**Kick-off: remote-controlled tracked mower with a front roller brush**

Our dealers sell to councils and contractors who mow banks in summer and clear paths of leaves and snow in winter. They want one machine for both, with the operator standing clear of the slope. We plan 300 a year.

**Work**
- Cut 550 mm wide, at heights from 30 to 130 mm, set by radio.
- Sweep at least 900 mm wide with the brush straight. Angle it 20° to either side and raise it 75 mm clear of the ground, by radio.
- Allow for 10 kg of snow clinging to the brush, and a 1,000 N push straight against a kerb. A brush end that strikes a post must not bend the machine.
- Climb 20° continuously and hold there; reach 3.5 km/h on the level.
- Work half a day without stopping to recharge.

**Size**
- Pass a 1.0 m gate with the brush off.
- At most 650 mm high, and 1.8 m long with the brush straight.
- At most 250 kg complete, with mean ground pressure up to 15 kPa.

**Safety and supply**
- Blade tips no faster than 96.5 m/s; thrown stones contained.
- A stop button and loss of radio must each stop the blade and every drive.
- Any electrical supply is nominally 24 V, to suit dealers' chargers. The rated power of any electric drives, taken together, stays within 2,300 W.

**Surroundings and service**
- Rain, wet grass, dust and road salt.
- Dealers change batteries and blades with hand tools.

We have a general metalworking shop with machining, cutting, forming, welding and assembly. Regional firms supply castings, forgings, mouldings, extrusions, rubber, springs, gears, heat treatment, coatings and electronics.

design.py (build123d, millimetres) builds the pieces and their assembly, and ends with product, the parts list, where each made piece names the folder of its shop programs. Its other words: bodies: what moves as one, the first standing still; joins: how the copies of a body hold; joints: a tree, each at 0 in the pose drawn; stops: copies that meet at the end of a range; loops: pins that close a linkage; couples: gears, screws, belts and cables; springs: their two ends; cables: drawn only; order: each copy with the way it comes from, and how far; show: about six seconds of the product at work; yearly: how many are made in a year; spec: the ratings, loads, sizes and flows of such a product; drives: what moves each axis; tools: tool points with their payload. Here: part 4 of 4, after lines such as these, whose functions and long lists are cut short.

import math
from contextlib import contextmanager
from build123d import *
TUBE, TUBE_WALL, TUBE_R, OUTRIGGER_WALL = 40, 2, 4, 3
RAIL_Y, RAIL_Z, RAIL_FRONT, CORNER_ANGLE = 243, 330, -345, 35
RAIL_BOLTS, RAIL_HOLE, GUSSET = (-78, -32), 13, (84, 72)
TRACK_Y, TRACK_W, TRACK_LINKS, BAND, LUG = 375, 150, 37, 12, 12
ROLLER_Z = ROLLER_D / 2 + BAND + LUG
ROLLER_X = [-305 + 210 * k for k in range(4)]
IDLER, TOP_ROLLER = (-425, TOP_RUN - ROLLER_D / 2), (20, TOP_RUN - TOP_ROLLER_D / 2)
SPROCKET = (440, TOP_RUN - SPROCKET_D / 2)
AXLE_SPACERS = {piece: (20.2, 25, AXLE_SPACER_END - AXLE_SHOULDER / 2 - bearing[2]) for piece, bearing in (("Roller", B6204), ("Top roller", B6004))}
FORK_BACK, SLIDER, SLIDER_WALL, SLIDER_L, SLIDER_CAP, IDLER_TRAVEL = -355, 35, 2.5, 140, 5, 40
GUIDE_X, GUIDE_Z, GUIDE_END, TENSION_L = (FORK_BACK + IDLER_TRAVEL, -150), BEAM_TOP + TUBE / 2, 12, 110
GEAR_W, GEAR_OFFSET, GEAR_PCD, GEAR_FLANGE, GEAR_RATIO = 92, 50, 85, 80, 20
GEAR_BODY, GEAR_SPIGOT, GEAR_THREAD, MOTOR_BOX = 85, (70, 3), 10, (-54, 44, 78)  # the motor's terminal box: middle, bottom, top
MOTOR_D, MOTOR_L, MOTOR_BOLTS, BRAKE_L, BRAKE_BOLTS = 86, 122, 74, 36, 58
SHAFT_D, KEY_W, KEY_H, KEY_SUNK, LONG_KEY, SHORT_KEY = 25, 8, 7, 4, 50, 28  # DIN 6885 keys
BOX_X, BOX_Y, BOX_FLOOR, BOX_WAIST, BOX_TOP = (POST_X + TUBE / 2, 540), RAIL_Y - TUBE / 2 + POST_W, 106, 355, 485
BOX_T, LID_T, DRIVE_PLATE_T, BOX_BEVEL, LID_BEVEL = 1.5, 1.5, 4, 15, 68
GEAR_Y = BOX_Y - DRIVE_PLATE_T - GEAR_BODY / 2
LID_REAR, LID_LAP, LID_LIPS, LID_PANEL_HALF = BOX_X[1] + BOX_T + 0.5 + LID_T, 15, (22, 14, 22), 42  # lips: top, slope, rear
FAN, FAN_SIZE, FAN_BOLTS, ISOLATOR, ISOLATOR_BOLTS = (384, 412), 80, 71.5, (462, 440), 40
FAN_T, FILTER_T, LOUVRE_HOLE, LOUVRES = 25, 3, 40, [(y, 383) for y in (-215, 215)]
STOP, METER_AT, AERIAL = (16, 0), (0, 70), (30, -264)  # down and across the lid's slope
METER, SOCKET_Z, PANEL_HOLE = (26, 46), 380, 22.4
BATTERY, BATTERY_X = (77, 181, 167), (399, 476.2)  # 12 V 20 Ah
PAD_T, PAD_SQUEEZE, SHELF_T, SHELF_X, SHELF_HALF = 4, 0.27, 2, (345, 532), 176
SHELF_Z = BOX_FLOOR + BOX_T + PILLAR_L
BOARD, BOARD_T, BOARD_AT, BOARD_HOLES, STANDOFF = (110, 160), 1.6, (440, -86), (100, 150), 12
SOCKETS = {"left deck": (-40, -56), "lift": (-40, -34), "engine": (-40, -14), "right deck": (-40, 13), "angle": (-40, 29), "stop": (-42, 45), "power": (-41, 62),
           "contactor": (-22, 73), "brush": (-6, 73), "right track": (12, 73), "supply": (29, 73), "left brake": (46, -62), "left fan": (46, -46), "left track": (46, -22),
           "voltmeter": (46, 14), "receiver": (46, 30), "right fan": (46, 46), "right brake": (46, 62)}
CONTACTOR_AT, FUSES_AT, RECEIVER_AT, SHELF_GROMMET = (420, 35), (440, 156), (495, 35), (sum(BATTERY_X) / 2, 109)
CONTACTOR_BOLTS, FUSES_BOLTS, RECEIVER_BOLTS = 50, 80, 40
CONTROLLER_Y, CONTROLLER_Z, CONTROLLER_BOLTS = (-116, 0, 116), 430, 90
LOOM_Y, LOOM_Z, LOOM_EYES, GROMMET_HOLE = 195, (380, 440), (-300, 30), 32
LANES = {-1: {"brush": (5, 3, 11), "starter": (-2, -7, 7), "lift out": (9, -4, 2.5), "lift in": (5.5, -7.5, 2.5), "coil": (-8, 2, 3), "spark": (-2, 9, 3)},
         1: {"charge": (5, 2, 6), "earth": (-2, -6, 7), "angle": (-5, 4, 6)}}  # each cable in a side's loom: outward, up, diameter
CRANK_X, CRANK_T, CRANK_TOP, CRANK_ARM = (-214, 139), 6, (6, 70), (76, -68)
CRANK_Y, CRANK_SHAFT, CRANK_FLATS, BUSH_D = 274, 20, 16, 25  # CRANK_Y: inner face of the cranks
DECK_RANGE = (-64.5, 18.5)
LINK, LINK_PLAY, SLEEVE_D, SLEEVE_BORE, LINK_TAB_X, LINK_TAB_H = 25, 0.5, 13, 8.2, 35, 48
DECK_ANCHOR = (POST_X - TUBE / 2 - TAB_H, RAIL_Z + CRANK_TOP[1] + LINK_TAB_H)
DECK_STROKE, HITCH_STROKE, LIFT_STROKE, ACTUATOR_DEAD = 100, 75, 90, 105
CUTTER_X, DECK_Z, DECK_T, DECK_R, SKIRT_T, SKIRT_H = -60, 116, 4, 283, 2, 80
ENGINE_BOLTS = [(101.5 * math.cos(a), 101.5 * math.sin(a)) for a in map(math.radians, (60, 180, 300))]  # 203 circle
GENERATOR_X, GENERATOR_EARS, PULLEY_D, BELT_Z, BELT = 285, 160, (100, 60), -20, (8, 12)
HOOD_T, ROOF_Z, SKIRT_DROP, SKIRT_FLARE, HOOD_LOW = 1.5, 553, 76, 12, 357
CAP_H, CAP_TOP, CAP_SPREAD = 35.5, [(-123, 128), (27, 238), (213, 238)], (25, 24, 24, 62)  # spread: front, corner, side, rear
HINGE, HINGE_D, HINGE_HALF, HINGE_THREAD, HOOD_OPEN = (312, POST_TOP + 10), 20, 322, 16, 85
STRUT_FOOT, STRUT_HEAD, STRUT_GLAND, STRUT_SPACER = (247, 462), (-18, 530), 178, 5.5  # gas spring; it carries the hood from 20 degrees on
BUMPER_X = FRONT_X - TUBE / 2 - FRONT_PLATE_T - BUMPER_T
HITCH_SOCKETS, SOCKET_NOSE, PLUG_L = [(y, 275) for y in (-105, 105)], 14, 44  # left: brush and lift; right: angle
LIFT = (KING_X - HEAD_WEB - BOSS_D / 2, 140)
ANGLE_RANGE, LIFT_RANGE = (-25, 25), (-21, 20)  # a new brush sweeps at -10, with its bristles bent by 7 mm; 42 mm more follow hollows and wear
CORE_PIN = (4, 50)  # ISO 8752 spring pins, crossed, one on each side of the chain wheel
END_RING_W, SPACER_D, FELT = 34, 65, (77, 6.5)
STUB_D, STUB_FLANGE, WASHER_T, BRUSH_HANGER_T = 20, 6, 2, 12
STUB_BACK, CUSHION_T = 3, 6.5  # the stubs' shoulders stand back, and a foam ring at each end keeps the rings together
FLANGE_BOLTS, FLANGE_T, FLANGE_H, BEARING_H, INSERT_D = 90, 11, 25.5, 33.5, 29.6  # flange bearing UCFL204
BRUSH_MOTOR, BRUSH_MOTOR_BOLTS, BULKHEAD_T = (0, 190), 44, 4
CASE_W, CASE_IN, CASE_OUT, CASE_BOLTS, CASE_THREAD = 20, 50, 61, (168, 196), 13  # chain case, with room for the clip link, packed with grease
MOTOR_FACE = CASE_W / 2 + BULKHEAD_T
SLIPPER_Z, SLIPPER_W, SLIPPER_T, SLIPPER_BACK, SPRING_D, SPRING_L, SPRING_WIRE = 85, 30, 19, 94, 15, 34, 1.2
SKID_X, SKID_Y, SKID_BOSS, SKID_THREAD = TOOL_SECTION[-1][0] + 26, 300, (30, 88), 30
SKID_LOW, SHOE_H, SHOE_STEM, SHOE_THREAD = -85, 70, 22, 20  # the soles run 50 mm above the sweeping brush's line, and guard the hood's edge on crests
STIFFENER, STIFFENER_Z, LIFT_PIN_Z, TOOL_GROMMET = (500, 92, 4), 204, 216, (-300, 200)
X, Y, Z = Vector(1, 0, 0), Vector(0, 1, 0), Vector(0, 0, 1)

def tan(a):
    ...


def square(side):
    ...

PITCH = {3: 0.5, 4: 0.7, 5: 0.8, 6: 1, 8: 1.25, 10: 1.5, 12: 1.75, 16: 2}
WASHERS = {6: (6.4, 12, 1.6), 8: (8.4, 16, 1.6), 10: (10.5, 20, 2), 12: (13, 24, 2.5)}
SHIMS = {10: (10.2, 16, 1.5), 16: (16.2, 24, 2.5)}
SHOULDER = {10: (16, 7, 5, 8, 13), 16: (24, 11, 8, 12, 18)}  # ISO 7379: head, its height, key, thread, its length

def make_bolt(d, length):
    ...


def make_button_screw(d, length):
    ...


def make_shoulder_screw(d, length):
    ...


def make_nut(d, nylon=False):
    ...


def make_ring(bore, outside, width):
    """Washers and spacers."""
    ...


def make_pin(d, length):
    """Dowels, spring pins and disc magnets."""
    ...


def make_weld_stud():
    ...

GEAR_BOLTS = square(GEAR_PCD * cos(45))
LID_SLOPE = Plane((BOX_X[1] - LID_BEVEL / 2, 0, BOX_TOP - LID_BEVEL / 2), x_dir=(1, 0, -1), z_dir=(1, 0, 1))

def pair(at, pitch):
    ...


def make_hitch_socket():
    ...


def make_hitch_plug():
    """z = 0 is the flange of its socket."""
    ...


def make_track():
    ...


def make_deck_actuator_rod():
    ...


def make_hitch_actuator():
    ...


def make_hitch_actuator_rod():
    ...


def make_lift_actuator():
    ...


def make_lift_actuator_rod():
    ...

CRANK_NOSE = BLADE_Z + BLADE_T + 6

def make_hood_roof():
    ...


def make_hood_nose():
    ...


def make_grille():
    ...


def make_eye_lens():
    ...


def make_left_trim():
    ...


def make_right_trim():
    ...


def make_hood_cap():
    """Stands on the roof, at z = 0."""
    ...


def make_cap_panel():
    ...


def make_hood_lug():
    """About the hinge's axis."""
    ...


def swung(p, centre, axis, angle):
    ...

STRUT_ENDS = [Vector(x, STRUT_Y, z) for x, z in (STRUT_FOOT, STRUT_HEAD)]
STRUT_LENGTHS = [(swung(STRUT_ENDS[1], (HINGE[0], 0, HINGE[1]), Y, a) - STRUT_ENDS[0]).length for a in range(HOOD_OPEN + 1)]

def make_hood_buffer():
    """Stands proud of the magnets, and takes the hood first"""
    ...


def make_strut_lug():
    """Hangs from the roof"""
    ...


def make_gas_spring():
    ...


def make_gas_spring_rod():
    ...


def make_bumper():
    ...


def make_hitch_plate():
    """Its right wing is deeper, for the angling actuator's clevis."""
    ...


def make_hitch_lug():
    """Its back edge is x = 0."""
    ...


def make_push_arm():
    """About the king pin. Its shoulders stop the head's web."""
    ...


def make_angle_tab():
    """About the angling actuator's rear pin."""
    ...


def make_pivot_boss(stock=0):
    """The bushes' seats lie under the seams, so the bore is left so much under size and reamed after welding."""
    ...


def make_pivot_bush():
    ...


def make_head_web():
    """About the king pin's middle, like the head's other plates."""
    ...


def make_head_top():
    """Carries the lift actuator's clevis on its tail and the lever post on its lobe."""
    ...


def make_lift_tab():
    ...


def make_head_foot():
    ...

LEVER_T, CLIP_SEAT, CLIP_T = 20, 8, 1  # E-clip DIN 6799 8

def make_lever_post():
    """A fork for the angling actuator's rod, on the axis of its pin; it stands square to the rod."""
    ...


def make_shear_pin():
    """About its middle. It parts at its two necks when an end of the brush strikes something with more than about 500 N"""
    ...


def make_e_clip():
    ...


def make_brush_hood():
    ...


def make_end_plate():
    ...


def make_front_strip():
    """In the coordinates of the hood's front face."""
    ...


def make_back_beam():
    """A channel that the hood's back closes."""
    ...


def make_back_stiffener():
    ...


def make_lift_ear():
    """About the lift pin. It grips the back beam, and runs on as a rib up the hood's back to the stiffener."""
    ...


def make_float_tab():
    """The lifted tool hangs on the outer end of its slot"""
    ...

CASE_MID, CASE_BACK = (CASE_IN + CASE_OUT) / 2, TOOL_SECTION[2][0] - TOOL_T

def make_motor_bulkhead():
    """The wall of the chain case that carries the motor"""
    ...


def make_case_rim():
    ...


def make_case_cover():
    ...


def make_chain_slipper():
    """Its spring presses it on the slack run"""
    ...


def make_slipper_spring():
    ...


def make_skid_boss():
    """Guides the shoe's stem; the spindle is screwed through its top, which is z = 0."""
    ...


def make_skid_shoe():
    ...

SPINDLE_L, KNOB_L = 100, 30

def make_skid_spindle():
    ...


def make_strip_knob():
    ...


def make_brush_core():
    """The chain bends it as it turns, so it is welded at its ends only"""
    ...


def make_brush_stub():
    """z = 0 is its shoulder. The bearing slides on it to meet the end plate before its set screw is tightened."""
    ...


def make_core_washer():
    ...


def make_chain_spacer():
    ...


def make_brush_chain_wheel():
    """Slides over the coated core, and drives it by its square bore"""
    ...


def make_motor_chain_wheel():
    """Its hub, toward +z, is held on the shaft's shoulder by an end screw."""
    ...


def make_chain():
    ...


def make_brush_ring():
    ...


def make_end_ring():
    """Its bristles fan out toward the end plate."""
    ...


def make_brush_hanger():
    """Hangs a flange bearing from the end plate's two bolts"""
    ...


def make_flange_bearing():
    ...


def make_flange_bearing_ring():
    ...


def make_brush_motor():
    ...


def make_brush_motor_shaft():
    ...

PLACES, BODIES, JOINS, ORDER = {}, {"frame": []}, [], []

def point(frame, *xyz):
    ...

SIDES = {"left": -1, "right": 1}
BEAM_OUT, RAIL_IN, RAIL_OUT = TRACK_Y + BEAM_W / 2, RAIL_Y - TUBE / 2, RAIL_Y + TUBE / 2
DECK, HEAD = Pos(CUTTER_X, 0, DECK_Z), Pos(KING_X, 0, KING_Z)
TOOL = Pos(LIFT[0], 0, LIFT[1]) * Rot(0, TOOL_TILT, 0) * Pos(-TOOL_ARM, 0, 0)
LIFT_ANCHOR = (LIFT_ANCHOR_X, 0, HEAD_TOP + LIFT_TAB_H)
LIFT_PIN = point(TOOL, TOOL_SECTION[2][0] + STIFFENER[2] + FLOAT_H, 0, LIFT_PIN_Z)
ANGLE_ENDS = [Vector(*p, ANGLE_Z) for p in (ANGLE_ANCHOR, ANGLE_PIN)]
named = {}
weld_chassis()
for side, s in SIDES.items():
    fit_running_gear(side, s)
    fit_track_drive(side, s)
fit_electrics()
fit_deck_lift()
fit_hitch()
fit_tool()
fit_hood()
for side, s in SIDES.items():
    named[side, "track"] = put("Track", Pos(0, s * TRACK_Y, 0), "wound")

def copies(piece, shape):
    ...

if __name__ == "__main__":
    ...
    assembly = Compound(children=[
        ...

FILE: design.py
        *copies("Deck actuator rod", make_deck_actuator_rod()),  # Deck actuator rod
        *copies("Shim 10", make_ring(*SHIMS[10])),  # Shim 10
        *copies("Shoulder screw 10x35", make_shoulder_screw(10, 35)),  # Shoulder screw 10x35
        *copies("Bumper", make_bumper()),  # Bumper
        *copies("Magnet", make_pin(20, 3)),  # Magnet
        *copies("Hood buffer", make_hood_buffer()),  # Hood buffer
        *copies("Hitch socket", make_hitch_socket()),  # Hitch socket
        *copies("Hitch plug", make_hitch_plug()),  # Hitch plug
        *copies("Hitch plate", make_hitch_plate()),  # Hitch plate
        *copies("Hitch lug", make_hitch_lug()),  # Hitch lug
        *copies("Push arm", make_push_arm()),  # Push arm
        *copies("Pivot boss", make_pivot_boss()),  # Pivot boss
        *copies("Angle tab", make_angle_tab()),  # Angle tab
        *copies("Pivot bush", make_pivot_bush()),  # Pivot bush
        *copies("Head web", make_head_web()),  # Head web
        *copies("Head top", make_head_top()),  # Head top
        *copies("Head foot", make_head_foot()),  # Head foot
        *copies("Lift tab", make_lift_tab()),  # Lift tab
        *copies("Lever post", make_lever_post()),  # Lever post
        *copies("Shim 16", make_ring(*SHIMS[16])),  # Shim 16
        *copies("Shoulder screw 16x100", make_shoulder_screw(16, 100)),  # Shoulder screw 16x100
        *copies("Washer M12", make_ring(*WASHERS[12])),  # Washer M12
        *copies("Lock nut M12", make_nut(12, nylon=True)),  # Lock nut M12
        *copies("Hitch actuator", make_hitch_actuator()),  # Hitch actuator
        *copies("Hitch actuator rod", make_hitch_actuator_rod()),  # Hitch actuator rod
        *copies("Shear pin", make_shear_pin()),  # Shear pin
        *copies("E-clip", make_e_clip()),  # E-clip
        *copies("Brush hood", make_brush_hood()),  # Brush hood
        *copies("Motor bulkhead", make_motor_bulkhead()),  # Motor bulkhead
        *copies("Back beam", make_back_beam()),  # Back beam
        *copies("Back stiffener", make_back_stiffener()),  # Back stiffener
        *copies("End plate", make_end_plate()),  # End plate
        *copies("Lift ear", make_lift_ear()),  # Lift ear
        *copies("Skid boss", make_skid_boss()),  # Skid boss
        *copies("Float tab", make_float_tab()),  # Float tab
        *copies("Front strip", make_front_strip()),  # Front strip
        *copies("Strip knob", make_strip_knob()),  # Strip knob
        *copies("Nut M8", make_nut(8)),  # Nut M8
        *copies("Brush motor", make_brush_motor()),  # Brush motor
        *copies("Brush motor shaft", make_brush_motor_shaft()),  # Brush motor shaft
        *copies("Motor chain wheel", make_motor_chain_wheel()),  # Motor chain wheel
        *copies("Brush core", make_brush_core()),  # Brush core
        *copies("Brush stub", make_brush_stub()),  # Brush stub
        *copies("Core pin", make_pin(*CORE_PIN)),  # Core pin
        *copies("Brush chain wheel", make_brush_chain_wheel()),  # Brush chain wheel
        *copies("Chain spacer", make_chain_spacer()),  # Chain spacer
        *copies("Brush ring", make_brush_ring()),  # Brush ring
        *copies("End ring", make_end_ring()),  # End ring
        *copies("Core washer", make_core_washer()),  # Core washer
        *copies("Stack cushion", make_ring(STUB_D, INSERT_D, CUSHION_T)),  # Stack cushion
        *copies("Brush hanger", make_brush_hanger()),  # Brush hanger
        *copies("Flange bearing", make_flange_bearing()),  # Flange bearing
        *copies("Flange bearing ring", make_flange_bearing_ring()),  # Flange bearing ring
        *copies("Bolt M10x25", make_bolt(10, 25)),  # Bolt M10x25
        *copies("Bolt M8x12", make_bolt(8, 12)),  # Bolt M8x12
        *copies("Chain", make_chain()),  # Chain
        *copies("Felt ring", make_ring(SPACER_D - 0.4, *FELT)),  # Felt ring
        *copies("Case rim", make_case_rim()),  # Case rim
        *copies("Chain slipper", make_chain_slipper()),  # Chain slipper
        *copies("Slipper spring", make_slipper_spring()),  # Slipper spring
        *copies("Case cover", make_case_cover()),  # Case cover
        *copies("Button screw M4x25", make_button_screw(4, 25)),  # Button screw M4x25
        *copies("Skid spindle", make_skid_spindle()),  # Skid spindle
        *copies("Nut M16", make_nut(16)),  # Nut M16
        *copies("Skid shoe", make_skid_shoe()),  # Skid shoe
        *copies("Lift actuator", make_lift_actuator()),  # Lift actuator
        *copies("Lift actuator rod", make_lift_actuator_rod()),  # Lift actuator rod
        *copies("Strut spacer", make_ring(10.2, 18, STRUT_SPACER)),  # Strut spacer
        *copies("Gas spring", make_gas_spring()),  # Gas spring
        *copies("Gas spring rod", make_gas_spring_rod()),  # Gas spring rod
        *copies("Shoulder screw 10x16", make_shoulder_screw(10, 16)),  # Shoulder screw 10x16
        *copies("Hood roof", make_hood_roof()),  # Hood roof
        *copies("Hood nose", make_hood_nose()),  # Hood nose
        *copies("Strut lug", make_strut_lug()),  # Strut lug
        *copies("Grille", make_grille()),  # Grille
        *copies("Hood lug", make_hood_lug()),  # Hood lug
        *copies("Eye lens", make_eye_lens()),  # Eye lens
        *copies("Left trim", make_left_trim()),  # Left trim
        *copies("Right trim", make_right_trim()),  # Right trim
        *copies("Cap panel", make_cap_panel()),  # Cap panel
        *copies("Stud", make_weld_stud()),  # Stud
        *copies("Hood cap", make_hood_cap()),  # Hood cap
        *copies("Cap spacer", make_ring(5.3, 10, CAP_H - HOOD_T)),  # Cap spacer
        *copies("Lock nut M5", make_nut(5, nylon=True)),  # Lock nut M5
        *copies("Bolt M8x25", make_bolt(8, 25)),  # Bolt M8x25
        *copies("Track", make_track()),  # Track
    ])

# ---------------------------------------------------------------- product

S235, S355, DC01, C45, FREE, ACETAL = "mild steel S235", "structural steel S355", "steel DC01", "steel C45", "free-cutting steel 11SMnPb30", "acetal (POM)"
BLACK, GREY, GREEN, ZINC, ORANGE = "#26272a paint", "#3c4048 paint", "#52bb2e paint", "zinc steel", "#e48c22 plastic"


def thread(d, a, b, male=False, pitch=None):
    return {"male": male, "d": d, "pitch": pitch or PITCH[d], "from": list(a), "to": list(b)}


def threads(d, spots, start, end):
    return [thread(d, (x, y, start), (x, y, end)) for x, y in spots]


def made(material, finish, *names):
    return {n: {"folder": n.lower().replace(" ", "_"), "material": material, "finish": finish} for n in names}


def unit(name, finish, material, grams, *tapped_holes):
    return {"bought": name, "finish": finish, "material": material, "grams": grams, **({"threads": sum(tapped_holes, [])} if tapped_holes else {})}


STANDARDS = {"Bolt": "ISO4017", "Button screw": "ISO7380", "Cap screw": "ISO4762", "Set screw": "ISO4026", "Nut": "ISO4032", "Lock nut": "ISO7040",
             "Washer": "ISO7089", "Clinch nut": "CLINCH"}
GEARBOX, MOTOR = "worm gearbox NMRV050 20:1, sealed", "brushless motor 24 V 750 W 3000 rpm with Hall sensors"
BRAKE, ENGINE = "spring-applied brake 24 V 11 W 4 N m", "four-stroke petrol motor 224 cc 4.4 kW, vertical shaft, 24 V starter, with tank and silencer"
GENERATOR, BRUSH_DRIVE = "self-exciting generator 28 V 55 A with built-in rectifier and regulator, slotted foot and A-section pulley", "planetary gear motor 24 V 500 W 15:1 200 rpm IP65"
DECK_DRIVE = "linear actuator 24 V 60 W 1000 N, 100 mm stroke, self-locking, adjustable end switches, potentiometer, IP65"
HITCH_DRIVE, LIFT_DRIVE = [f"linear actuator 24 V 70 W 2000 N (4500 N static), {n} mm stroke, self-locking, adjustable end switches, IP65" for n in (HITCH_STROKE, LIFT_STROKE)]
UCFL, STRUT = "flange bearing UCFL204, sealed", "gas spring 8/18, 450 N, 140 mm stroke, damped both ways, with eyes"

pieces = {
    **made(S235, BLACK, "Front rail", "Front plate", "Corner rail", "Side rail", "Front leg", "Rear post", "Outrigger", "Clevis tab", "Loom eye", "Track beam", "Roller bracket",
           "Plate stay", "Fork guide", "Guide end", "Hinge bar", "Drive plate", "Fork web", "Fork cheek", "Fork slider", "Slider cap", "Outer plate", "Side link", "Link tab",
           "Deck top", "Deck skirt", "Deck hanger", "Hitch lug", "Push arm", "Pivot boss", "Float tab",
           "Motor bulkhead", "Brush core", "Brush stub", "Brush hanger", "Post cap", "Post gusset", "Gear seat", "Skirt bay", "Deck rib"),
    **made(S355, BLACK, "Crank", "Angle tab", "Head web", "Head top", "Head foot", "Lift tab", "Lever post", "Lift ear", "Strut bracket", "Hitch plate"),
    **made(S355, ZINC, "Brush chain wheel"),
    **made(S355, GREY, "Back stiffener", "Strut lug"),
    **made(S235, GREY, "End plate", "Back beam", "Skid boss"),
    **made(S235, "#c9ccd0 paint", "Hood lug"),
    **made(S235, ZINC, "Core washer"),
    **made(S235, GREEN, "Bumper"),
    **made(DC01, BLACK, "Box front", "Box tub", "Battery tray", "Battery hatch", "Left cheek", "Right cheek", "Box lid", "Belt guard", "Grille", "Case cover"),
    **made(DC01, GREY, "Hood roof", "Hood nose", "Brush hood", "Front strip"),
    **made(DC01, "#6b6e74 paint", "Cap panel"),
    **made(DC01, GREEN, "Hood cap", "Lid panel"),
    **made("aluminium 5052-H32", "aluminium", "Shelf"),
    **made("aluminium 6061-T6", "aluminium", "Bearing housing", "Shelf pillar", "Case rim", "Shear pin"),
    **made("stainless steel 304", "steel", "Slipper spring"),
    **made(C45, ZINC, "Drive shaft", "Cross shaft", "Blade hub", "Skid shoe"),
    **made(FREE, ZINC, "Roller axle", "Crank pin", "Pivot sleeve", "Link sleeve"),
    **made("aluminium 6061-T6", "#26272a anodised aluminium", "Roller", "Top roller"),
    **made(ACETAL, "black plastic", "Crank bush", "Chain spacer", "Chain slipper"),
    **made("cast steel", BLACK, "Sprocket"),
    **made("wear steel 450 HB", BLACK, "Blade"),
    **made("acrylic", "#55585d plastic", "Eye lens"),
    **made("rubber EPDM", "black rubber", "Debris flap"),
    **made("FR4", "green", "Control board"),
    **{n: {"bought": f"{STANDARDS[n.rpartition(' ')[0]]} {n.rpartition(' ')[2]}"} for n in PLACES if n.rpartition(" ")[0] in STANDARDS},
    **{f"Bearing {n} {ring} ring": unit(f"ball bearing {n}-2RS C3, sealed", "steel", "bearing steel 100Cr6", grams)
       for n, ring, grams in ((6204, "outer", 76), (6204, "inner", 30), (6004, "outer", 49), (6004, "inner", 20))},
    **{f"Bearing 2204 {ring} ring": unit("self-aligning ball bearing 2204-2RS, sealed", "steel", "bearing steel 100Cr6", grams) for ring, grams in (("outer", 105), ("inner", 35))},
    **{f"{piece} spacer": unit(f"steel spacer {outside} x {bore} x {t}", ZINC, "steel", round(0.006 * (outside ** 2 - bore ** 2) * t)) for piece, (bore, outside, t) in AXLE_SPACERS.items()},
    "E-clip": {"bought": f"DIN6799 {CLIP_SEAT}"},
    "Standoff": {"bought": f"STANDOFF M3x{STANDOFF}"},
    "Stud": unit("ISO13918 weld stud M5 x 45", "steel", "mild steel S235", 7, [thread(5, (0, 0, 1), (0, 0, 45), True)]),
    "Dowel": {"bought": "ISO2338 8x14"},
    "Core pin": unit(f"ISO8752 spring pin {CORE_PIN[0]} x {CORE_PIN[1]}", "blackened steel", "spring steel", 3),
    **{f"Shoulder screw {d}x{n}": unit(f"ISO7379 shoulder screw {d} x {n}, class 12.9", "blackened steel", "alloy steel 42CrMo4", round(0.0062 * d * d * (n + 22)),
                                       [thread(SHOULDER[d][3], (0, 0, -n), (0, 0, -n - SHOULDER[d][4]), True)]) for d, n in ((10, 16), (10, 35), (16, 100))},
    **{f"Shim {d}": unit(f"shim ring {d} x {outside} x {t}", "steel", "steel", round(0.006 * (outside ** 2 - d * d) * t)) for d, (_, outside, t) in SHIMS.items()},
    "Gas spring": unit(STRUT, "black paint", "steel", 130),
    "Gas spring rod": unit(STRUT, "chrome", "steel", 70),
    "Strut spacer": unit("nylon spacer 18 x 10.2 x 5.5", "black plastic", "PA6", 1),
    "Flap spacer": unit("steel spacer 8 x 5.3 x 3.2", ZINC, "steel", 1),
    "Blanking plug": unit("blanking plug for a 13 mm hole", "black plastic", "PA6", 1),
    "Hood buffer": unit("self-adhesive sponge rubber buffer 30 x 16 x 4.5", "black rubber", "foam", 1),
    "Lid gasket": unit("self-adhesive closed-cell foam strip 18 x 2", "black rubber", "foam", 2),
    "Stack cushion": unit("sponge rubber ring 20 x 30 x 9, squeezed to 6", "black rubber", "foam", 1),
    "Felt ring": unit("DIN5419 felt ring 65 x 77 x 6.5, oiled", "grey felt", "felt", 3),
    "Battery strap": unit("webbing strap 25 mm with a hand loop", "black fabric", "fabric", 20),
    **{f"{side} loom seal": unit("membrane grommet 32 mm, IP67", "black rubber", "rubber EPDM", 6) for side in ("Left", "Right")},
    "Cable gland": unit("cable gland M12 x 1.5 for 3 to 6.5 mm", "black plastic", "PA6", 4, [thread(12, (0, 0, 0), (0, 0, -8), True, 1.5)]),
    "Gland nut": unit("gland nut M12 x 1.5", "black plastic", "PA6", 1, [thread(12, (0, 0, 0), (0, 0, 5), False, 1.5)]),
    "Louvre": unit("snap-in louvre vent 48 x 50", "#3a3b3e plastic", "ABS", 10),
    "Fan filter": unit("fan filter 80 x 80: frame with a foam mat", "black plastic", "PP", 8),
    "Hitch socket": unit("panel socket 22 mm IP67, keyed, with cap: 2 x 50 A and 2 x 15 A", "black plastic", "PA6", 30,
                         [thread(22, (0, 0, 0), (0, 0, -14), True, 1.5), thread(22, (0, 0, 3), (0, 0, SOCKET_NOSE), True, 1.5)]),
    "Hitch plug": unit("cable plug 22 mm IP67, keyed, with coupling ring: 2 x 50 A and 2 x 15 A", "black plastic", "PA6", 35, [thread(22, (0, 0, 0), (0, 0, SOCKET_NOSE - 3), False, 1.5)]),
    "Hatch pad": unit("self-adhesive foam block 100 x 60 x 35", "black rubber", "foam", 15),
    "Magnet": {"bought": "MAGNET 20x3"},
    "Wide washer M6": unit("ISO7093 M6 wide washer", ZINC, "steel", 3),
    "Wide washer M8": unit("ISO7093 M8 wide washer", ZINC, "steel", 6),
    "Wide washer M10": unit("ISO7093 M10 wide washer", "blackened steel", "steel", 12),
    **{f"Key 8x7x{n}": unit(f"DIN6885 key 8x7x{n}", "steel", C45, round(0.42 * n)) for n in (LONG_KEY, SHORT_KEY)},
    "Cap spacer": unit("nylon spacer 10 x 5.3 x 34", "black plastic", "PA6", 2),
    "Rail spacer": unit("steel spacer 12.7 x 8.4 x 40", ZINC, "steel", 22),
    "Pivot bush": unit("flanged bronze bush 16 x 22 x 23", "bronze", "sintered bronze", 32),
    "Grommet": unit("rubber grommet 32 x 24", "black rubber", "rubber EPDM", 5),
    "Battery pad": unit("self-adhesive foam pad 60 x 20", "black rubber", "foam", 1),
    "Left trim": unit("self-adhesive PVC edge trim 16 mm, left run", "#7fd034 plastic", "PVC", 25),
    "Right trim": unit("self-adhesive PVC edge trim 16 mm, right run", "#7fd034 plastic", "PVC", 25),
    "Track": unit("rubber track 150 x 60 x 37 with steel cores and cords", "#38393c rubber", "rubber NR", 7000),
    "Gearbox case": unit(GEARBOX, "aluminium", "aluminium A380", 2000, [thread(8, (x, s * GEAR_BODY / 2, z), (x, s * (GEAR_BODY / 2 - GEAR_THREAD), z)) for x, z in GEAR_BOLTS for s in (-1, 1)],
                         threads(6, [(GEAR_OFFSET + x, y) for x, y in square(MOTOR_BOLTS)], GEAR_FLANGE, GEAR_FLANGE - 10)),
    "Worm wheel": unit(GEARBOX, "bronze", "phosphor bronze", 1100),
    "Worm": unit(GEARBOX, "steel", "case-hardening steel 16MnCr5", 400),
    "Motor stator": unit(MOTOR, "aluminium", "aluminium", 2300, threads(4, pair((0, 0), BRAKE_BOLTS), MOTOR_L, MOTOR_L - 12)),
    "Motor rotor": unit(MOTOR, "steel", "steel", 1000),
    "Brake magnet": unit(BRAKE, "blackened steel", "steel", 550),
    "Brake disc": unit(BRAKE, "steel", "steel", 60),
    "Battery": unit("sealed lead battery 12 V 20 Ah", "dark grey plastic", "ABS", 5800),
    "Track controller": unit("brushless motor controller 24 V 40 A, 80 A peak", "aluminium", "aluminium", 420, threads(5, pair((0, 0), CONTROLLER_BOLTS), 0, 10)),
    "Brush controller": unit("DC motor controller 24 V 30 A, 60 A peak, with current limit", "aluminium", "aluminium", 400, threads(5, pair((0, 0), CONTROLLER_BOLTS), 0, 10)),
    "Contactor": unit("contactor 24 V 200 A", "black plastic", "PBT-GF30 V0", 350, threads(5, pair((0, 0), CONTACTOR_BOLTS), 0, 10)),
    "Fuse block": unit("fuse block 32 V with negative bus bar: 160, 60, 50, 50, 40, 20, 15 and 5 A", "black plastic", "PBT-GF30 V0", 220, threads(5, pair((0, 0), FUSES_BOLTS), 0, 10)),
    "Receiver": unit("radio receiver 2.4 GHz 5 V, 10 channels, fail-safe", "black plastic", "ABS", 30, threads(5, pair((0, 0), RECEIVER_BOLTS), 0, 10)),
    "Fan": unit("fan 24 V 6 W 80 x 25, 110 m3/h, IP55", "black plastic", "PBT-GF30", 100, threads(4, square(FAN_BOLTS), 0, FAN_T)),
    "Isolator": unit("battery isolator switch 48 V 200 A", "#3a3b3e plastic", "PA6-GF30", 170, threads(5, pair((0, 0), ISOLATOR_BOLTS), 0, 10)),
    "Stop button": unit("emergency stop switch 22 mm, latching, 24 V 10 A, 1 NC + 1 NO", "#c0201e plastic", "PC", 45, [thread(22, (0, 0, 0), (0, 0, -14), True, 1.5)]),
    "Charging socket": unit("charging socket 22 mm with cap, 29 V 10 A", "black plastic", "PA6", 25, [thread(22, (0, 0, 0), (0, 0, -14), True, 1.5)]),
    "Panel nut": unit("panel nut M22 x 1.5", "black plastic", "PA6", 3, [thread(22, (0, 0, 0), (0, 0, 5), False, 1.5)]),
    "Voltmeter": unit("snap-in panel voltmeter 24 V", "black plastic", "ABS", 20),
    "Aerial": unit("T aerial 2.4 GHz with M8 foot", "black plastic", "ABS", 25, [thread(8, (0, 0, 0), (0, 0, -11), True)]),
    "Starter relay": unit("starter relay 24 V 100 A", "black plastic", "PA6-GF30", 160, threads(8, pair((0, 0), RAIL_BOLTS[1] - RAIL_BOLTS[0]), 0, 14)),
    "Engine": unit(ENGINE, "#303134 paint", "aluminium A380", 11500, threads(8, ENGINE_BOLTS, 0, 18)),
    "Crankshaft": unit(ENGINE, "steel", "steel", 4000, threads(10, [(0, 0)], CRANK_NOSE, CRANK_NOSE + 30)),
    "Engine pulley": unit("V pulley SPA 100, 25 mm keyed bore", "aluminium", "aluminium A380", 350),
    "Generator": unit(GENERATOR, "black paint", "aluminium A380", 3100),
    "Generator rotor": unit(GENERATOR, "steel", "steel", 1500),
    "V-belt": unit("cogged V-belt AVX13 x 825", "black rubber", "rubber CR", 90),
    "Deck actuator": unit(DECK_DRIVE, "aluminium", "aluminium", 900),
    "Deck actuator rod": unit(DECK_DRIVE, "chrome", "stainless steel 304", 200),
    "Hitch actuator": unit(HITCH_DRIVE, "aluminium", "aluminium", 950),
    "Hitch actuator rod": unit(HITCH_DRIVE, "chrome", "stainless steel 304", 170),
    "Lift actuator": unit(LIFT_DRIVE, "aluminium", "aluminium", 980),
    "Lift actuator rod": unit(LIFT_DRIVE, "chrome", "stainless steel 304", 190),
    "Brush ring": unit("polypropylene brush ring 270 x 39, square 40 bore", ORANGE, "PP", 195),
    "End ring": unit("polypropylene flared brush ring 270, square 40 bore", "#e8802c plastic", "PP", 160),
    "Flange bearing": unit(UCFL, "blackened steel", "cast iron", 350),
    "Flange bearing ring": unit(UCFL, "steel", "bearing steel 100Cr6", 100, [thread(6, (STUB_D / 2, 0, BEARING_H - 4), (INSERT_D / 2, 0, BEARING_H - 4))]),
    "Brush motor": unit(BRUSH_DRIVE, "black paint", "aluminium", 3740, threads(6, square(BRUSH_MOTOR_BOLTS), 0, 14)),
    "Brush motor shaft": unit(BRUSH_DRIVE, "steel", "steel", 160, threads(8, [(0, 0)], 0.2 - MOTOR_FACE, 21 - MOTOR_FACE)),
    "Motor chain wheel": unit("chain sprocket 06B 28 teeth, 18 mm bore with flat", "blackened steel", C45, 260),
    "Chain": unit("roller chain 06B, 68 links", "blackened steel", "steel", 265),
    "Skid spindle": unit(f"star knob on threaded rod M16 x {SPINDLE_L}, class 8.8", "black plastic", "steel", 180, [thread(16, (0, 0, 0), (0, 0, -SPINDLE_L), True)]),
    "Strip knob": unit(f"star knob with stud M8 x {KNOB_L}", "black plastic", "steel", 30, [thread(8, (0, 0, 0), (0, 0, -KNOB_L), True)]),
}
pieces["Guide end"]["threads"] = threads(12, [(0, 0)], 0, GUIDE_END)
pieces["Skid boss"]["threads"] = threads(16, [(0, 0)], 0, -SKID_THREAD)
pieces["Skid shoe"]["threads"] = threads(16, [(0, 0)], SHOE_H, SHOE_H - SHOE_THREAD)
pieces["Case rim"]["threads"] = [thread(8, (CASE_BACK, 0, z), (CASE_BACK - CASE_THREAD, 0, z)) for z in CASE_BOLTS]


def joint(name, on, moves, place, axis, kind="hinge", **more):
    return {"name": name, "type": kind, "on": on, "moves": moves, "at": list(place), "axis": [round(v, 5) for v in axis], **more}


def actuator(name, on, anchor, pin, axis, moves, reach):
    """An actuator swings on its rear eye and pushes its rod, which is pinned to the body that it moves."""
    aim = Vector(pin) - Vector(anchor)
    joints.append(joint(name + " swing", on, name, anchor, axis))
    joints.append(joint(name + " stroke", name, name + " rod", pin, aim.normalized(), "slide", range=[round(v - aim.length, 1) for v in (min(reach), max(reach))]))
    loops.append({"between": [name + " rod", moves], "at": list(pin), "axis": list(axis)})


joints = [
    joint("deck lift", "frame", "rear cranks", (CRANK_X[1], 0, RAIL_Z), Y, range=list(DECK_RANGE)),
    joint("deck swing", "rear cranks", "deck", (CRANK_X[1] + CRANK_ARM[0], 0, RAIL_Z + CRANK_ARM[1]), Y),
    joint("cutter", "deck", "cutter", DECK.position, -Z),
    joint("generator", "deck", "generator", point(DECK, GENERATOR_X, 0, 0), -Z),
    joint("tool angle", "frame", "head", HEAD.position, Z, range=list(ANGLE_RANGE)),
    joint("tool lift", "head", "tool", (LIFT[0], 0, LIFT[1]), Y, range=list(LIFT_RANGE)),
    joint("brush", "tool", "brush", TOOL.position, Y),
    joint("brush motor", "tool", "brush motor", point(TOOL, BRUSH_MOTOR[0], 0, BRUSH_MOTOR[1]), Y),
    joint("hood", "frame", "hood", (HINGE[0], 0, HINGE[1]), Y, range=[0, HOOD_OPEN], holds_by=named["gas spring"]),
]
SLACKEN = math.ceil(360 * IDLER_TRAVEL / PITCH[12])
loops, stops = [], [{"joint": "hood", "at": HOOD_OPEN, "between": named["gas spring"]}]
couples = [{"follows": "generator", "drive": "cutter", "between": [named["generator pulley"], named["engine pulley"]], "belt": "V-belt-1"},
           {"follows": "brush motor", "drive": "brush", "between": [named["motor wheel"], named["brush wheel"]], "belt": "Chain-1"}]
drives = [{"joint": "cutter", "by": named["engine"], "rated": 13, "peak": 14, "speed": 18000},
          {"joint": "brush", "by": named["brush motor"], "rated": 20, "peak": 40, "speed": 1200}]
for side, s in SIDES.items():
    y, link = s * TRACK_Y, f"{side} link"
    top = lambda x: (x + CRANK_TOP[0], s * RAIL_Y, RAIL_Z + CRANK_TOP[1])
    wheels = {**{f"{side} roller {n}": ("frame", x, ROLLER_Z) for n, x in enumerate(ROLLER_X, 1)}, f"{side} top roller": ("frame", *TOP_ROLLER), f"{side} idler": (f"{side} fork", *IDLER)}
    joints += [
        joint(f"{side} track", "frame", f"{side} sprocket", (SPROCKET[0], y, SPROCKET[1]), -Y),
        joint(f"{side} motor", "frame", f"{side} motor", (SPROCKET[0] + GEAR_OFFSET, s * GEAR_Y, SPROCKET[1]), Z),
        joint(f"{side} idler slide", "frame", f"{side} fork", (FORK_BACK, y, GUIDE_Z), X, "slide", range=[0, IDLER_TRAVEL],
              after={f"{side} tension": SLACKEN}, holds_by=[named[side, "cap"], named[side, "screw"]]),
        joint(f"{side} tension", "frame", f"{side} tension screw", (GUIDE_X[1], y, GUIDE_Z), X, "screw", pitch=PITCH[12], range=[0, SLACKEN],
              after={f"{side} lock nut": 360}, holds_by=[named[side, "lock nut"], named[side, "guide end"]]),
        joint(f"{side} lock nut", f"{side} tension screw", f"{side} lock nut", (GUIDE_X[1], y, GUIDE_Z), X, "screw", pitch=PITCH[12], range=[0, 1440],
              holds_by=[named[side, "lock nut"], named[side, "guide end"]]),
        *[joint(name, on, name, (x, y, z), -Y) for name, (on, x, z) in wheels.items()],
        joint(f"{side} front crank", "frame", f"{side} front crank", (CRANK_X[0], s * RAIL_Y, RAIL_Z), Y),
        joint(link, "rear cranks", link, top(CRANK_X[1]), Y),
    ]
    loops += [{"between": [f"{side} front crank", "deck"], "at": [CRANK_X[0] + CRANK_ARM[0], s * CRANK_Y, RAIL_Z + CRANK_ARM[1]], "axis": [0, 1, 0]},
              {"between": [f"{side} front crank", link], "at": list(top(CRANK_X[0])), "axis": [0, 1, 0]}]
    anchor, pin = [Vector(x, s * RAIL_Y, DECK_ANCHOR[1]) for x in (DECK_ANCHOR[0], LINK_TAB_X)]
    actuator(f"{side} deck actuator", "frame", anchor, pin, Y, link, [(pin - anchor + swung(top(0), (0, 0, RAIL_Z), Y, a) - Vector(top(0))).length for a in DECK_RANGE])
    couples += [{"follows": f"{side} motor", "drive": f"{side} track", "ratio": GEAR_RATIO, "between": [named[side, "worm"], named[side, "worm wheel"]], "unit": True},
                *[{"follows": name, "drive": f"{side} track", "between": [named[name], named[side, "sprocket"]], "belt": named[side, "track"]} for name in wheels]]
    stops.append({"joint": f"{side} idler slide", "at": IDLER_TRAVEL, "between": [named[side, "fork"], named[side, "guide"]]})
    drives.append({"joint": f"{side} track", "by": named[side, "motor"], "rated": 38, "peak": 76, "speed": 900, "brake": True})
anchor, pin = ANGLE_ENDS
actuator("angle actuator", "frame", anchor, pin, Z, "head", [(swung(pin, HEAD.position, Z, a) - anchor).length for a in ANGLE_RANGE])
actuator("lift actuator", "head", LIFT_ANCHOR, LIFT_PIN, Y, "tool", [(swung(LIFT_PIN, (LIFT[0], 0, LIFT[1]), Y, a) - Vector(LIFT_ANCHOR)).length for a in LIFT_RANGE])
actuator("gas spring", "frame", *STRUT_ENDS, Y, "hood", STRUT_LENGTHS)
drives += [{"joint": "deck lift", "by": named["left deck actuator"], "rated": 65, "peak": 130, "speed": 8, "brake": True},
           {"joint": "tool angle", "by": named["angle actuator"], "rated": 145, "peak": 170, "speed": 7, "brake": True},
           {"joint": "tool lift", "by": named["lift actuator"], "rated": 225, "peak": 260, "speed": 5, "brake": True}]

# Supply rails
#   Battery, 24 V: two 12 V batteries in series and the 160 A slow main fuse, 25 mm2. The generator (28 V, 55 A, 60 A fuse, 10 mm2) and the charging
#     socket (29 V, 10 A, 15 A fuse) feed it ahead of the isolator, so the generator never loses its battery. It returns by a 10 mm2 strap to the engine's 16 mm2 earth lead.
#   Standby, 24 V, behind the isolator: the control board's logic and coils, 4 A at most (5 A fuse), with 0.5 A to fans and voltmeter (F3).
#     With the isolator open it is dead: the contactor drops, the brakes close, and K8 earths the ignition.
#   Drives, 24 V, behind the 200 A contactor: track controllers (50 A slow fuses, 10 mm2), brush controller (40 A fuse, 6 mm2), starter relay (16 mm2),
#     and the board's actuator relays, 11 A (20 A fuse, 2.5 mm2).
#   Safe, 24 V, 3 A (F1): Standby behind the stop button's closed contact. It feeds the coils of contactor, brakes, starter relay and all
#     board relays, so that the button cuts every drive, applies the brakes and earths the ignition.
#   Logic, 5 V, 1 A (F2): the board's converter, for its processor, the receiver and the height potentiometer.
# Drivers and inputs
#   Track motors, 40 A, 80 A peak: a track controller each, by one lead with three 10 mm2 phases and the Hall sensors. Brakes, 0.5 A: Q1 and Q2.
#   Brush motor, 25 A, 50 A peak: brush controller, through the left hitch plug. Contactor: Q3. Fans, both blowing in: Q4. Starter relay: K7. Ignition: K8.
#   Deck actuators, 2 x 2.5 A: reversing relays K1 and K2. Lift actuator, 3 A: K3 and K4, left hitch plug. Angle actuator, 3 A: K5 and K6, right hitch plug.
#     Each actuator has a resettable fuse (F4 to F7), which opens when it stalls.
#   Stop button, receiver, voltmeter and the controllers' commands: the board's sockets of those names.


def run(d, *corners, on="frame", frame=Location()):
    """A stretch of cable that is fast to one body: straights between corners, bent at 3.2 diameters."""
    corners = [(frame * Pos(*c)).position for c in corners]
    ways = [(b - a).normalized() for a, b in zip(corners, corners[1:])]
    marks = [(corners[0], ways[0])]
    for corner, u, v in zip(corners[1:], ways, ways[1:]):
        back = max(3.2 * d * tan(u.get_angle(v) / 2), d)
        marks += [(corner - u * back, u), (corner + v * back, v)]
    return [[on, [round(c, 1) for c in p], [round(c, 3) for c in way]] for p, way in [*marks, (corners[-1], ways[-1])]]


def cable(d, *corners, colour="black", then=(), **start):
    """Starts on the frame, or on the body that start names; each stretch in then (body, its coordinates, corners) follows after a free loop."""
    through = run(d, *corners, **start) + [mark for on, frame, *rest in then for mark in run(d, *rest, on=on, frame=frame)]
    return {"d": d, "finish": f"{colour} rubber", "through": through}


def rising(foot, z):
    return foot, (foot[0], foot[1], z)


def falling(foot, z):
    return rising(foot, z)[::-1]


def socket(name):
    """The mouth of a socket on the board: power plugs along its front edge, signal plugs elsewhere."""
    x, y = SOCKETS[name]
    return BOARD_AT[0] + x, BOARD_AT[1] + y, SHELF_Z + STANDOFF + BOARD_T + (12 if x < -30 else 7)


def fuse(k, row):
    return FUSES_AT[0] - 35 + 14 * k, FUSES_AT[1] + 21 * row, SHELF_Z + SHELF_T + 22


def pole(k, s):
    return BATTERY_X[k] + s * (BATTERY[0] / 2 - 12), BATTERY[1] / 2 - 12, POLE_Z


def terminal(k, y):
    return BOX_X[0] + BOX_T + 36, CONTROLLER_Y[k] + y, TERMINAL_Z


def lane(s, name):
    """A cable's line through one side's loom seal and eyes, as a function of x."""
    out, up, _ = LANES[s][name]
    return lambda x: (x, s * (LOOM_Y + out), LOOM_Z[0] + up)


def hitch(k, x, y=0, z=0):
    """A point on the line of a hitch socket, x behind the bumper's face."""
    return BUMPER_X + x, HITCH_SOCKETS[k][0] + y, HITCH_SOCKETS[k][1] + z


POLE_Z, TERMINAL_Z, STUD_Z = BOX_FLOOR + 2 * BOX_T + BATTERY[2] - 13, CONTROLLER_Z - 28, SHELF_Z + SHELF_T + 62
studs = [(*p, STUD_Z) for p in pair(CONTACTOR_AT, 22)]
switch = [(x, 6.5 - BOX_Y, ISOLATOR[1]) for x, _ in pair(ISOLATOR, 12)]
brush_lane, feed_lane, coil_lane, spark_lane = [lane(-1, name) for name in ("brush", "starter", "coil", "spark")]
charge_lane, earth_lane, angle_lane = [lane(1, name) for name in ("charge", "earth", "angle")]
RAIL_UNIT_X, FUSE_Z, PLUG_END, RAIL_TOP = sum(RAIL_BOLTS) / 2, fuse(0, 0)[2], -PLUG_L - 3, RAIL_Z + TUBE / 2

cables = [
    # Batteries, fuses, isolator and contactor, 25 mm2
    cable(9, pole(0, -1), (pole(0, -1)[0], 135, POLE_Z), (pole(1, 1)[0], 135, POLE_Z), pole(1, 1)),
    cable(9, pole(0, 1), *rising((SHELF_GROMMET[0] - 5, SHELF_GROMMET[1], POLE_Z), 345), *falling(fuse(2, 1), 345), colour="red"),
    cable(9, pole(1, -1), *rising((SHELF_GROMMET[0] + 5, SHELF_GROMMET[1], POLE_Z), 345), *falling(fuse(3, 1), 345)),
    cable(9, *rising(fuse(5, -1), ISOLATOR[1]), (switch[1][0], -190, ISOLATOR[1]), switch[1], colour="red"),
    cable(9, switch[0], (switch[0][0], -190, ISOLATOR[1]), *falling(studs[1], ISOLATOR[1]), colour="red"),
    cable(9, *rising(studs[0], 374), *falling(fuse(0, -1), 374), colour="red"),
    cable(4, (studs[1][0] + 4, studs[1][1], STUD_Z - 5), (485, 55, STUD_Z - 5), *falling((FUSES_AT[0] + 46, FUSES_AT[1] - 24, FUSE_Z), STUD_Z - 5), colour="red"),
    # Two-core feeds from the fuse block: 10 mm2 to the track controllers, 6 mm2 to the brush controller
    cable(13, *rising(fuse(1, -1), TERMINAL_Z), terminal(2, 17)),
    cable(11, *rising(fuse(4, 1), 430), (420, 34, 420), terminal(1, 26)),
    cable(13, *rising(fuse(4, -1), TERMINAL_Z), (458, -62, TERMINAL_Z), terminal(0, 36)),
    cable(6, *rising((FUSES_AT[0] + 45, FUSES_AT[1] - 5, FUSE_Z), 336), (498, 60, 345), (498, 0, SOCKET_Z), (LID_REAR - 22, 0, SOCKET_Z)),
    cable(7, *rising(socket("power"), 330), (385, 20, 330), *falling((FUSES_AT[0] - 46, FUSES_AT[1] - 5, FUSE_Z), 330)),
    cable(4, *rising(socket("supply"), 322), (462, 100, 322), *falling((FUSES_AT[0] + 9, FUSES_AT[1] - 23, FUSE_Z), 322)),
    # Signals and coils in the box; the leads to the lid are long enough to lift it and pull their plugs
    cable(3, *rising(socket("left track"), TERMINAL_Z), terminal(0, 0)),
    cable(3, *rising(socket("brush"), 388), (395, -5, 388), terminal(1, 0)),
    cable(3, *rising(socket("right track"), 362), (444, 85, 362), (415, 100, TERMINAL_Z), terminal(2, -12)),
    cable(3, *rising(socket("contactor"), 320), (CONTACTOR_AT[0], CONTACTOR_AT[1] - 19, 320)),
    cable(3, *rising(socket("receiver"), 322), (502, -50, 322), *falling((*RECEIVER_AT, SHELF_Z + SHELF_T + 16), 322)),
    cable(3, *rising((RECEIVER_AT[0] + 12, RECEIVER_AT[1], SHELF_Z + SHELF_T + 16), 335), *rising((518, -170, 335), 421), point(LID_SLOPE.location, *AERIAL, -12.5)),
    cable(3, *rising(socket("voltmeter"), 340), (510, -40, 340), (510, 150, 360), (510, 150, 400), (486, 110, 400), point(LID_SLOPE.location, *METER_AT, -36), point(LID_SLOPE.location, *METER_AT, -18)),
    cable(5, *rising(socket("stop"), 352), (455, -145, 352), (500, -145, 385), (476, -95, 385), (466, -45, 375), point(LID_SLOPE.location, *STOP, -66), point(LID_SLOPE.location, *STOP, LID_T - 42), colour="red"),
    # Engine: starter relay, starter, earth, ignition and charging
    cable(7, (studs[0][0] - 4, studs[0][1], STUD_Z - 5), (362, studs[0][1], STUD_Z - 5), (364, -168, 345), feed_lane(364), feed_lane(10), (RAIL_UNIT_X + 8, 22 - RAIL_IN, RAIL_Z + 14), colour="red"),
    cable(3, *rising(socket("engine"), 325), (418, -125, 325), (400, -165, 360), coil_lane(374), coil_lane(RAIL_BOLTS[0]), (RAIL_BOLTS[0] - 8, 7 - RAIL_IN, RAIL_Z + 18), colour="green"),
    cable(7, (RAIL_UNIT_X, 22 - RAIL_IN, RAIL_Z - 16), (RAIL_UNIT_X, 22 - RAIL_IN, 286), (RAIL_UNIT_X + 25, 22 - RAIL_IN, 286), colour="red",
          then=[("deck", DECK, (130, -190, 56), (130, -140, 56), (55, -122, 56))]),
    cable(7, *rising(fuse(0, 1), 345), earth_lane(380), earth_lane(-5), (-5, 182, 330), then=[("deck", DECK, (150, 110, 70), (90, 44, 70))]),
    cable(3, *rising((*socket("engine")[:1], socket("engine")[1] + 4, socket("engine")[2]), 389), (408, -150, 389), (385, -193, 389), spark_lane(360), spark_lane(20), (5, -176, spark_lane(0)[2]), (5, -176, 290),
          then=[("deck", DECK, (110, -80, 70), (87, -50, 70))]),
    cable(6, *rising(fuse(1, 1), 358), charge_lane(395), charge_lane(315), colour="red", then=[("deck", DECK, (GENERATOR_X, 65, DECK_T + 114), (GENERATOR_X, 54, DECK_T + 114))]),
    cable(6, (GENERATOR_X - 59, 0, 63), (185, 0, 63), (130, 62, 56), (90, 44, 63), on="deck", frame=DECK),  # the generator's earth strap
    # To the hitch's sockets
    cable(6, *rising(socket("angle"), 352), (378, -20, 352), (378, 150, 352), angle_lane(366), angle_lane(-335), hitch(1, 105), hitch(1, 22)),
    cable(11, terminal(1, -35), (424, -35, TERMINAL_Z - 18), (424, -192, 384), brush_lane(370), brush_lane(-340), hitch(0, 105, 0, -3), hitch(0, 22, 0, -3)),
    # From the hitch's plugs to actuators and brush, in loops that are slack at full drop and angle
    cable(6, hitch(0, PLUG_END, 0, 6), hitch(0, PLUG_END - 18, 0, 6), hitch(0, PLUG_END - 44, -37, 0), then=[("lift actuator", PLACES["Lift actuator"][0], (158, 6, 43), (148, 0, 36), (126, 0, 36))]),
    cable(6, hitch(1, PLUG_END), hitch(1, PLUG_END - 20), hitch(1, PLUG_END - 20, 10, -110), then=[("angle actuator", PLACES["Hitch actuator"][0], (36, 0, 85), (36, 0, 55))]),
    cable(11, hitch(0, PLUG_END, 0, -3), hitch(0, PLUG_END - 54, 0, -3), hitch(0, PLUG_END - 54, 10, -38),
          then=[("tool", TOOL, (196, -242, 86), (143, -218, 166), (125, *TOOL_GROMMET), (BRUSH_MOTOR[0], *TOOL_GROMMET), (BRUSH_MOTOR[0], -MOTOR_FACE - 225, BRUSH_MOTOR[1]))]),
]
for k, (name, colour) in enumerate((("lift out", "green"), ("lift in", "red"))):  # the lift actuator's pair runs along the left rail through its eyes, clear of the link
    way, (x, y, z) = lane(-1, name), socket("lift")
    cables.append(cable(2.5, *rising((x, y + 5 * k - 2.5, z), 332 - 8 * k), (388 - 4 * k, -150, 334 - 6 * k), (396 - 7 * k, 4 * k - 200, 345 - 3 * k), way(378), way(-350 + 4 * k),
                        (-388 + 4 * k, -165, RAIL_TOP - 4 * k), (-410 + 4 * k, -135, 290), hitch(0, 55, 3 * k - 1.5, 6), hitch(0, 22, 3 * k - 1.5, 6), colour=colour))
for k, (side, s) in enumerate(SIDES.items()):
    motor, box_x, fan_y = (SPROCKET[0] + GEAR_OFFSET, s * GEAR_Y), SPROCKET[0] + GEAR_OFFSET + MOTOR_BOX[0], s * (BOX_Y - FILTER_T - FAN_T / 2)
    cables += [
        cable(14, terminal(2 * k, s * 40), (410, s * 156, TERMINAL_Z), *falling((box_x, motor[1], SPROCKET[1] + GEAR_FLANGE + MOTOR_BOX[2]), TERMINAL_Z)),
        cable(4, *rising(socket(f"{side} brake"), 358), (motor[0] + 10, s * 180, 396), (motor[0], s * (GEAR_Y - 35), 396)),
        cable(3, *rising(socket(f"{side} fan"), 450), (440, s * 200, 450), (440, fan_y, 430), (FAN[0] + FAN_SIZE / 2, fan_y, 430)),
        cable(6, *rising(socket(f"{side} deck"), 345), (386, s * 146, 425), *[(x, s * LOOM_Y, LOOM_Z[1]) for x in (386, 298)], (284, s * 134, 440), (256, s * 134, 440),
              then=[(f"{side} deck actuator", PLACES["Deck actuator"][k], (36, 0, 75), (36, 0, 55))]),
    ]

product = {
    "name": "Remote-controlled tracked mower with roller brush",
    "yearly": 300,
    "pieces": pieces,
    "bodies": BODIES,
    "joins": JOINS,
    "joints": joints,
    "loops": loops,
    "couples": couples,
    "stops": stops,
    "drives": drives,
    "tools": [{"on": "Brush hood-1", "at": list(TOOL.position), "payload_kg": 10}],  # snow that clings to the 40 kg tool
    "springs": [{"copy": "Slipper spring-1", "from": ["tool", point(TOOL, SLIPPER_BACK, 0, SLIPPER_Z)], "to": ["tool", point(TOOL, SLIPPER_BACK - SPRING_L, 0, SLIPPER_Z)]}],
    "cables": cables,
    "order": ORDER,
    "show": [{"move": {"tool lift": 19, "deck lift": -60}, "seconds": 1.5},
             {"move": {"tool angle": 24, "left track": 360, "right track": -360, "cutter": 720}, "seconds": 1.2},
             {"move": {"tool lift": -8, "brush": 360}, "seconds": 1},
             {"move": {"brush": 1800, "left track": 1080, "right track": 360, "cutter": 3600, "tool angle": -15}, "seconds": 2.5, "steady": True}],
    "spec": {"grams": 220000, "volts": 24, "watts": 2300,
             "loads": [{"on": "Brush hood-1", "newtons": 1000, "way": [1, 0, 0]}]},  # the pull of both tracks, against a kerb
}
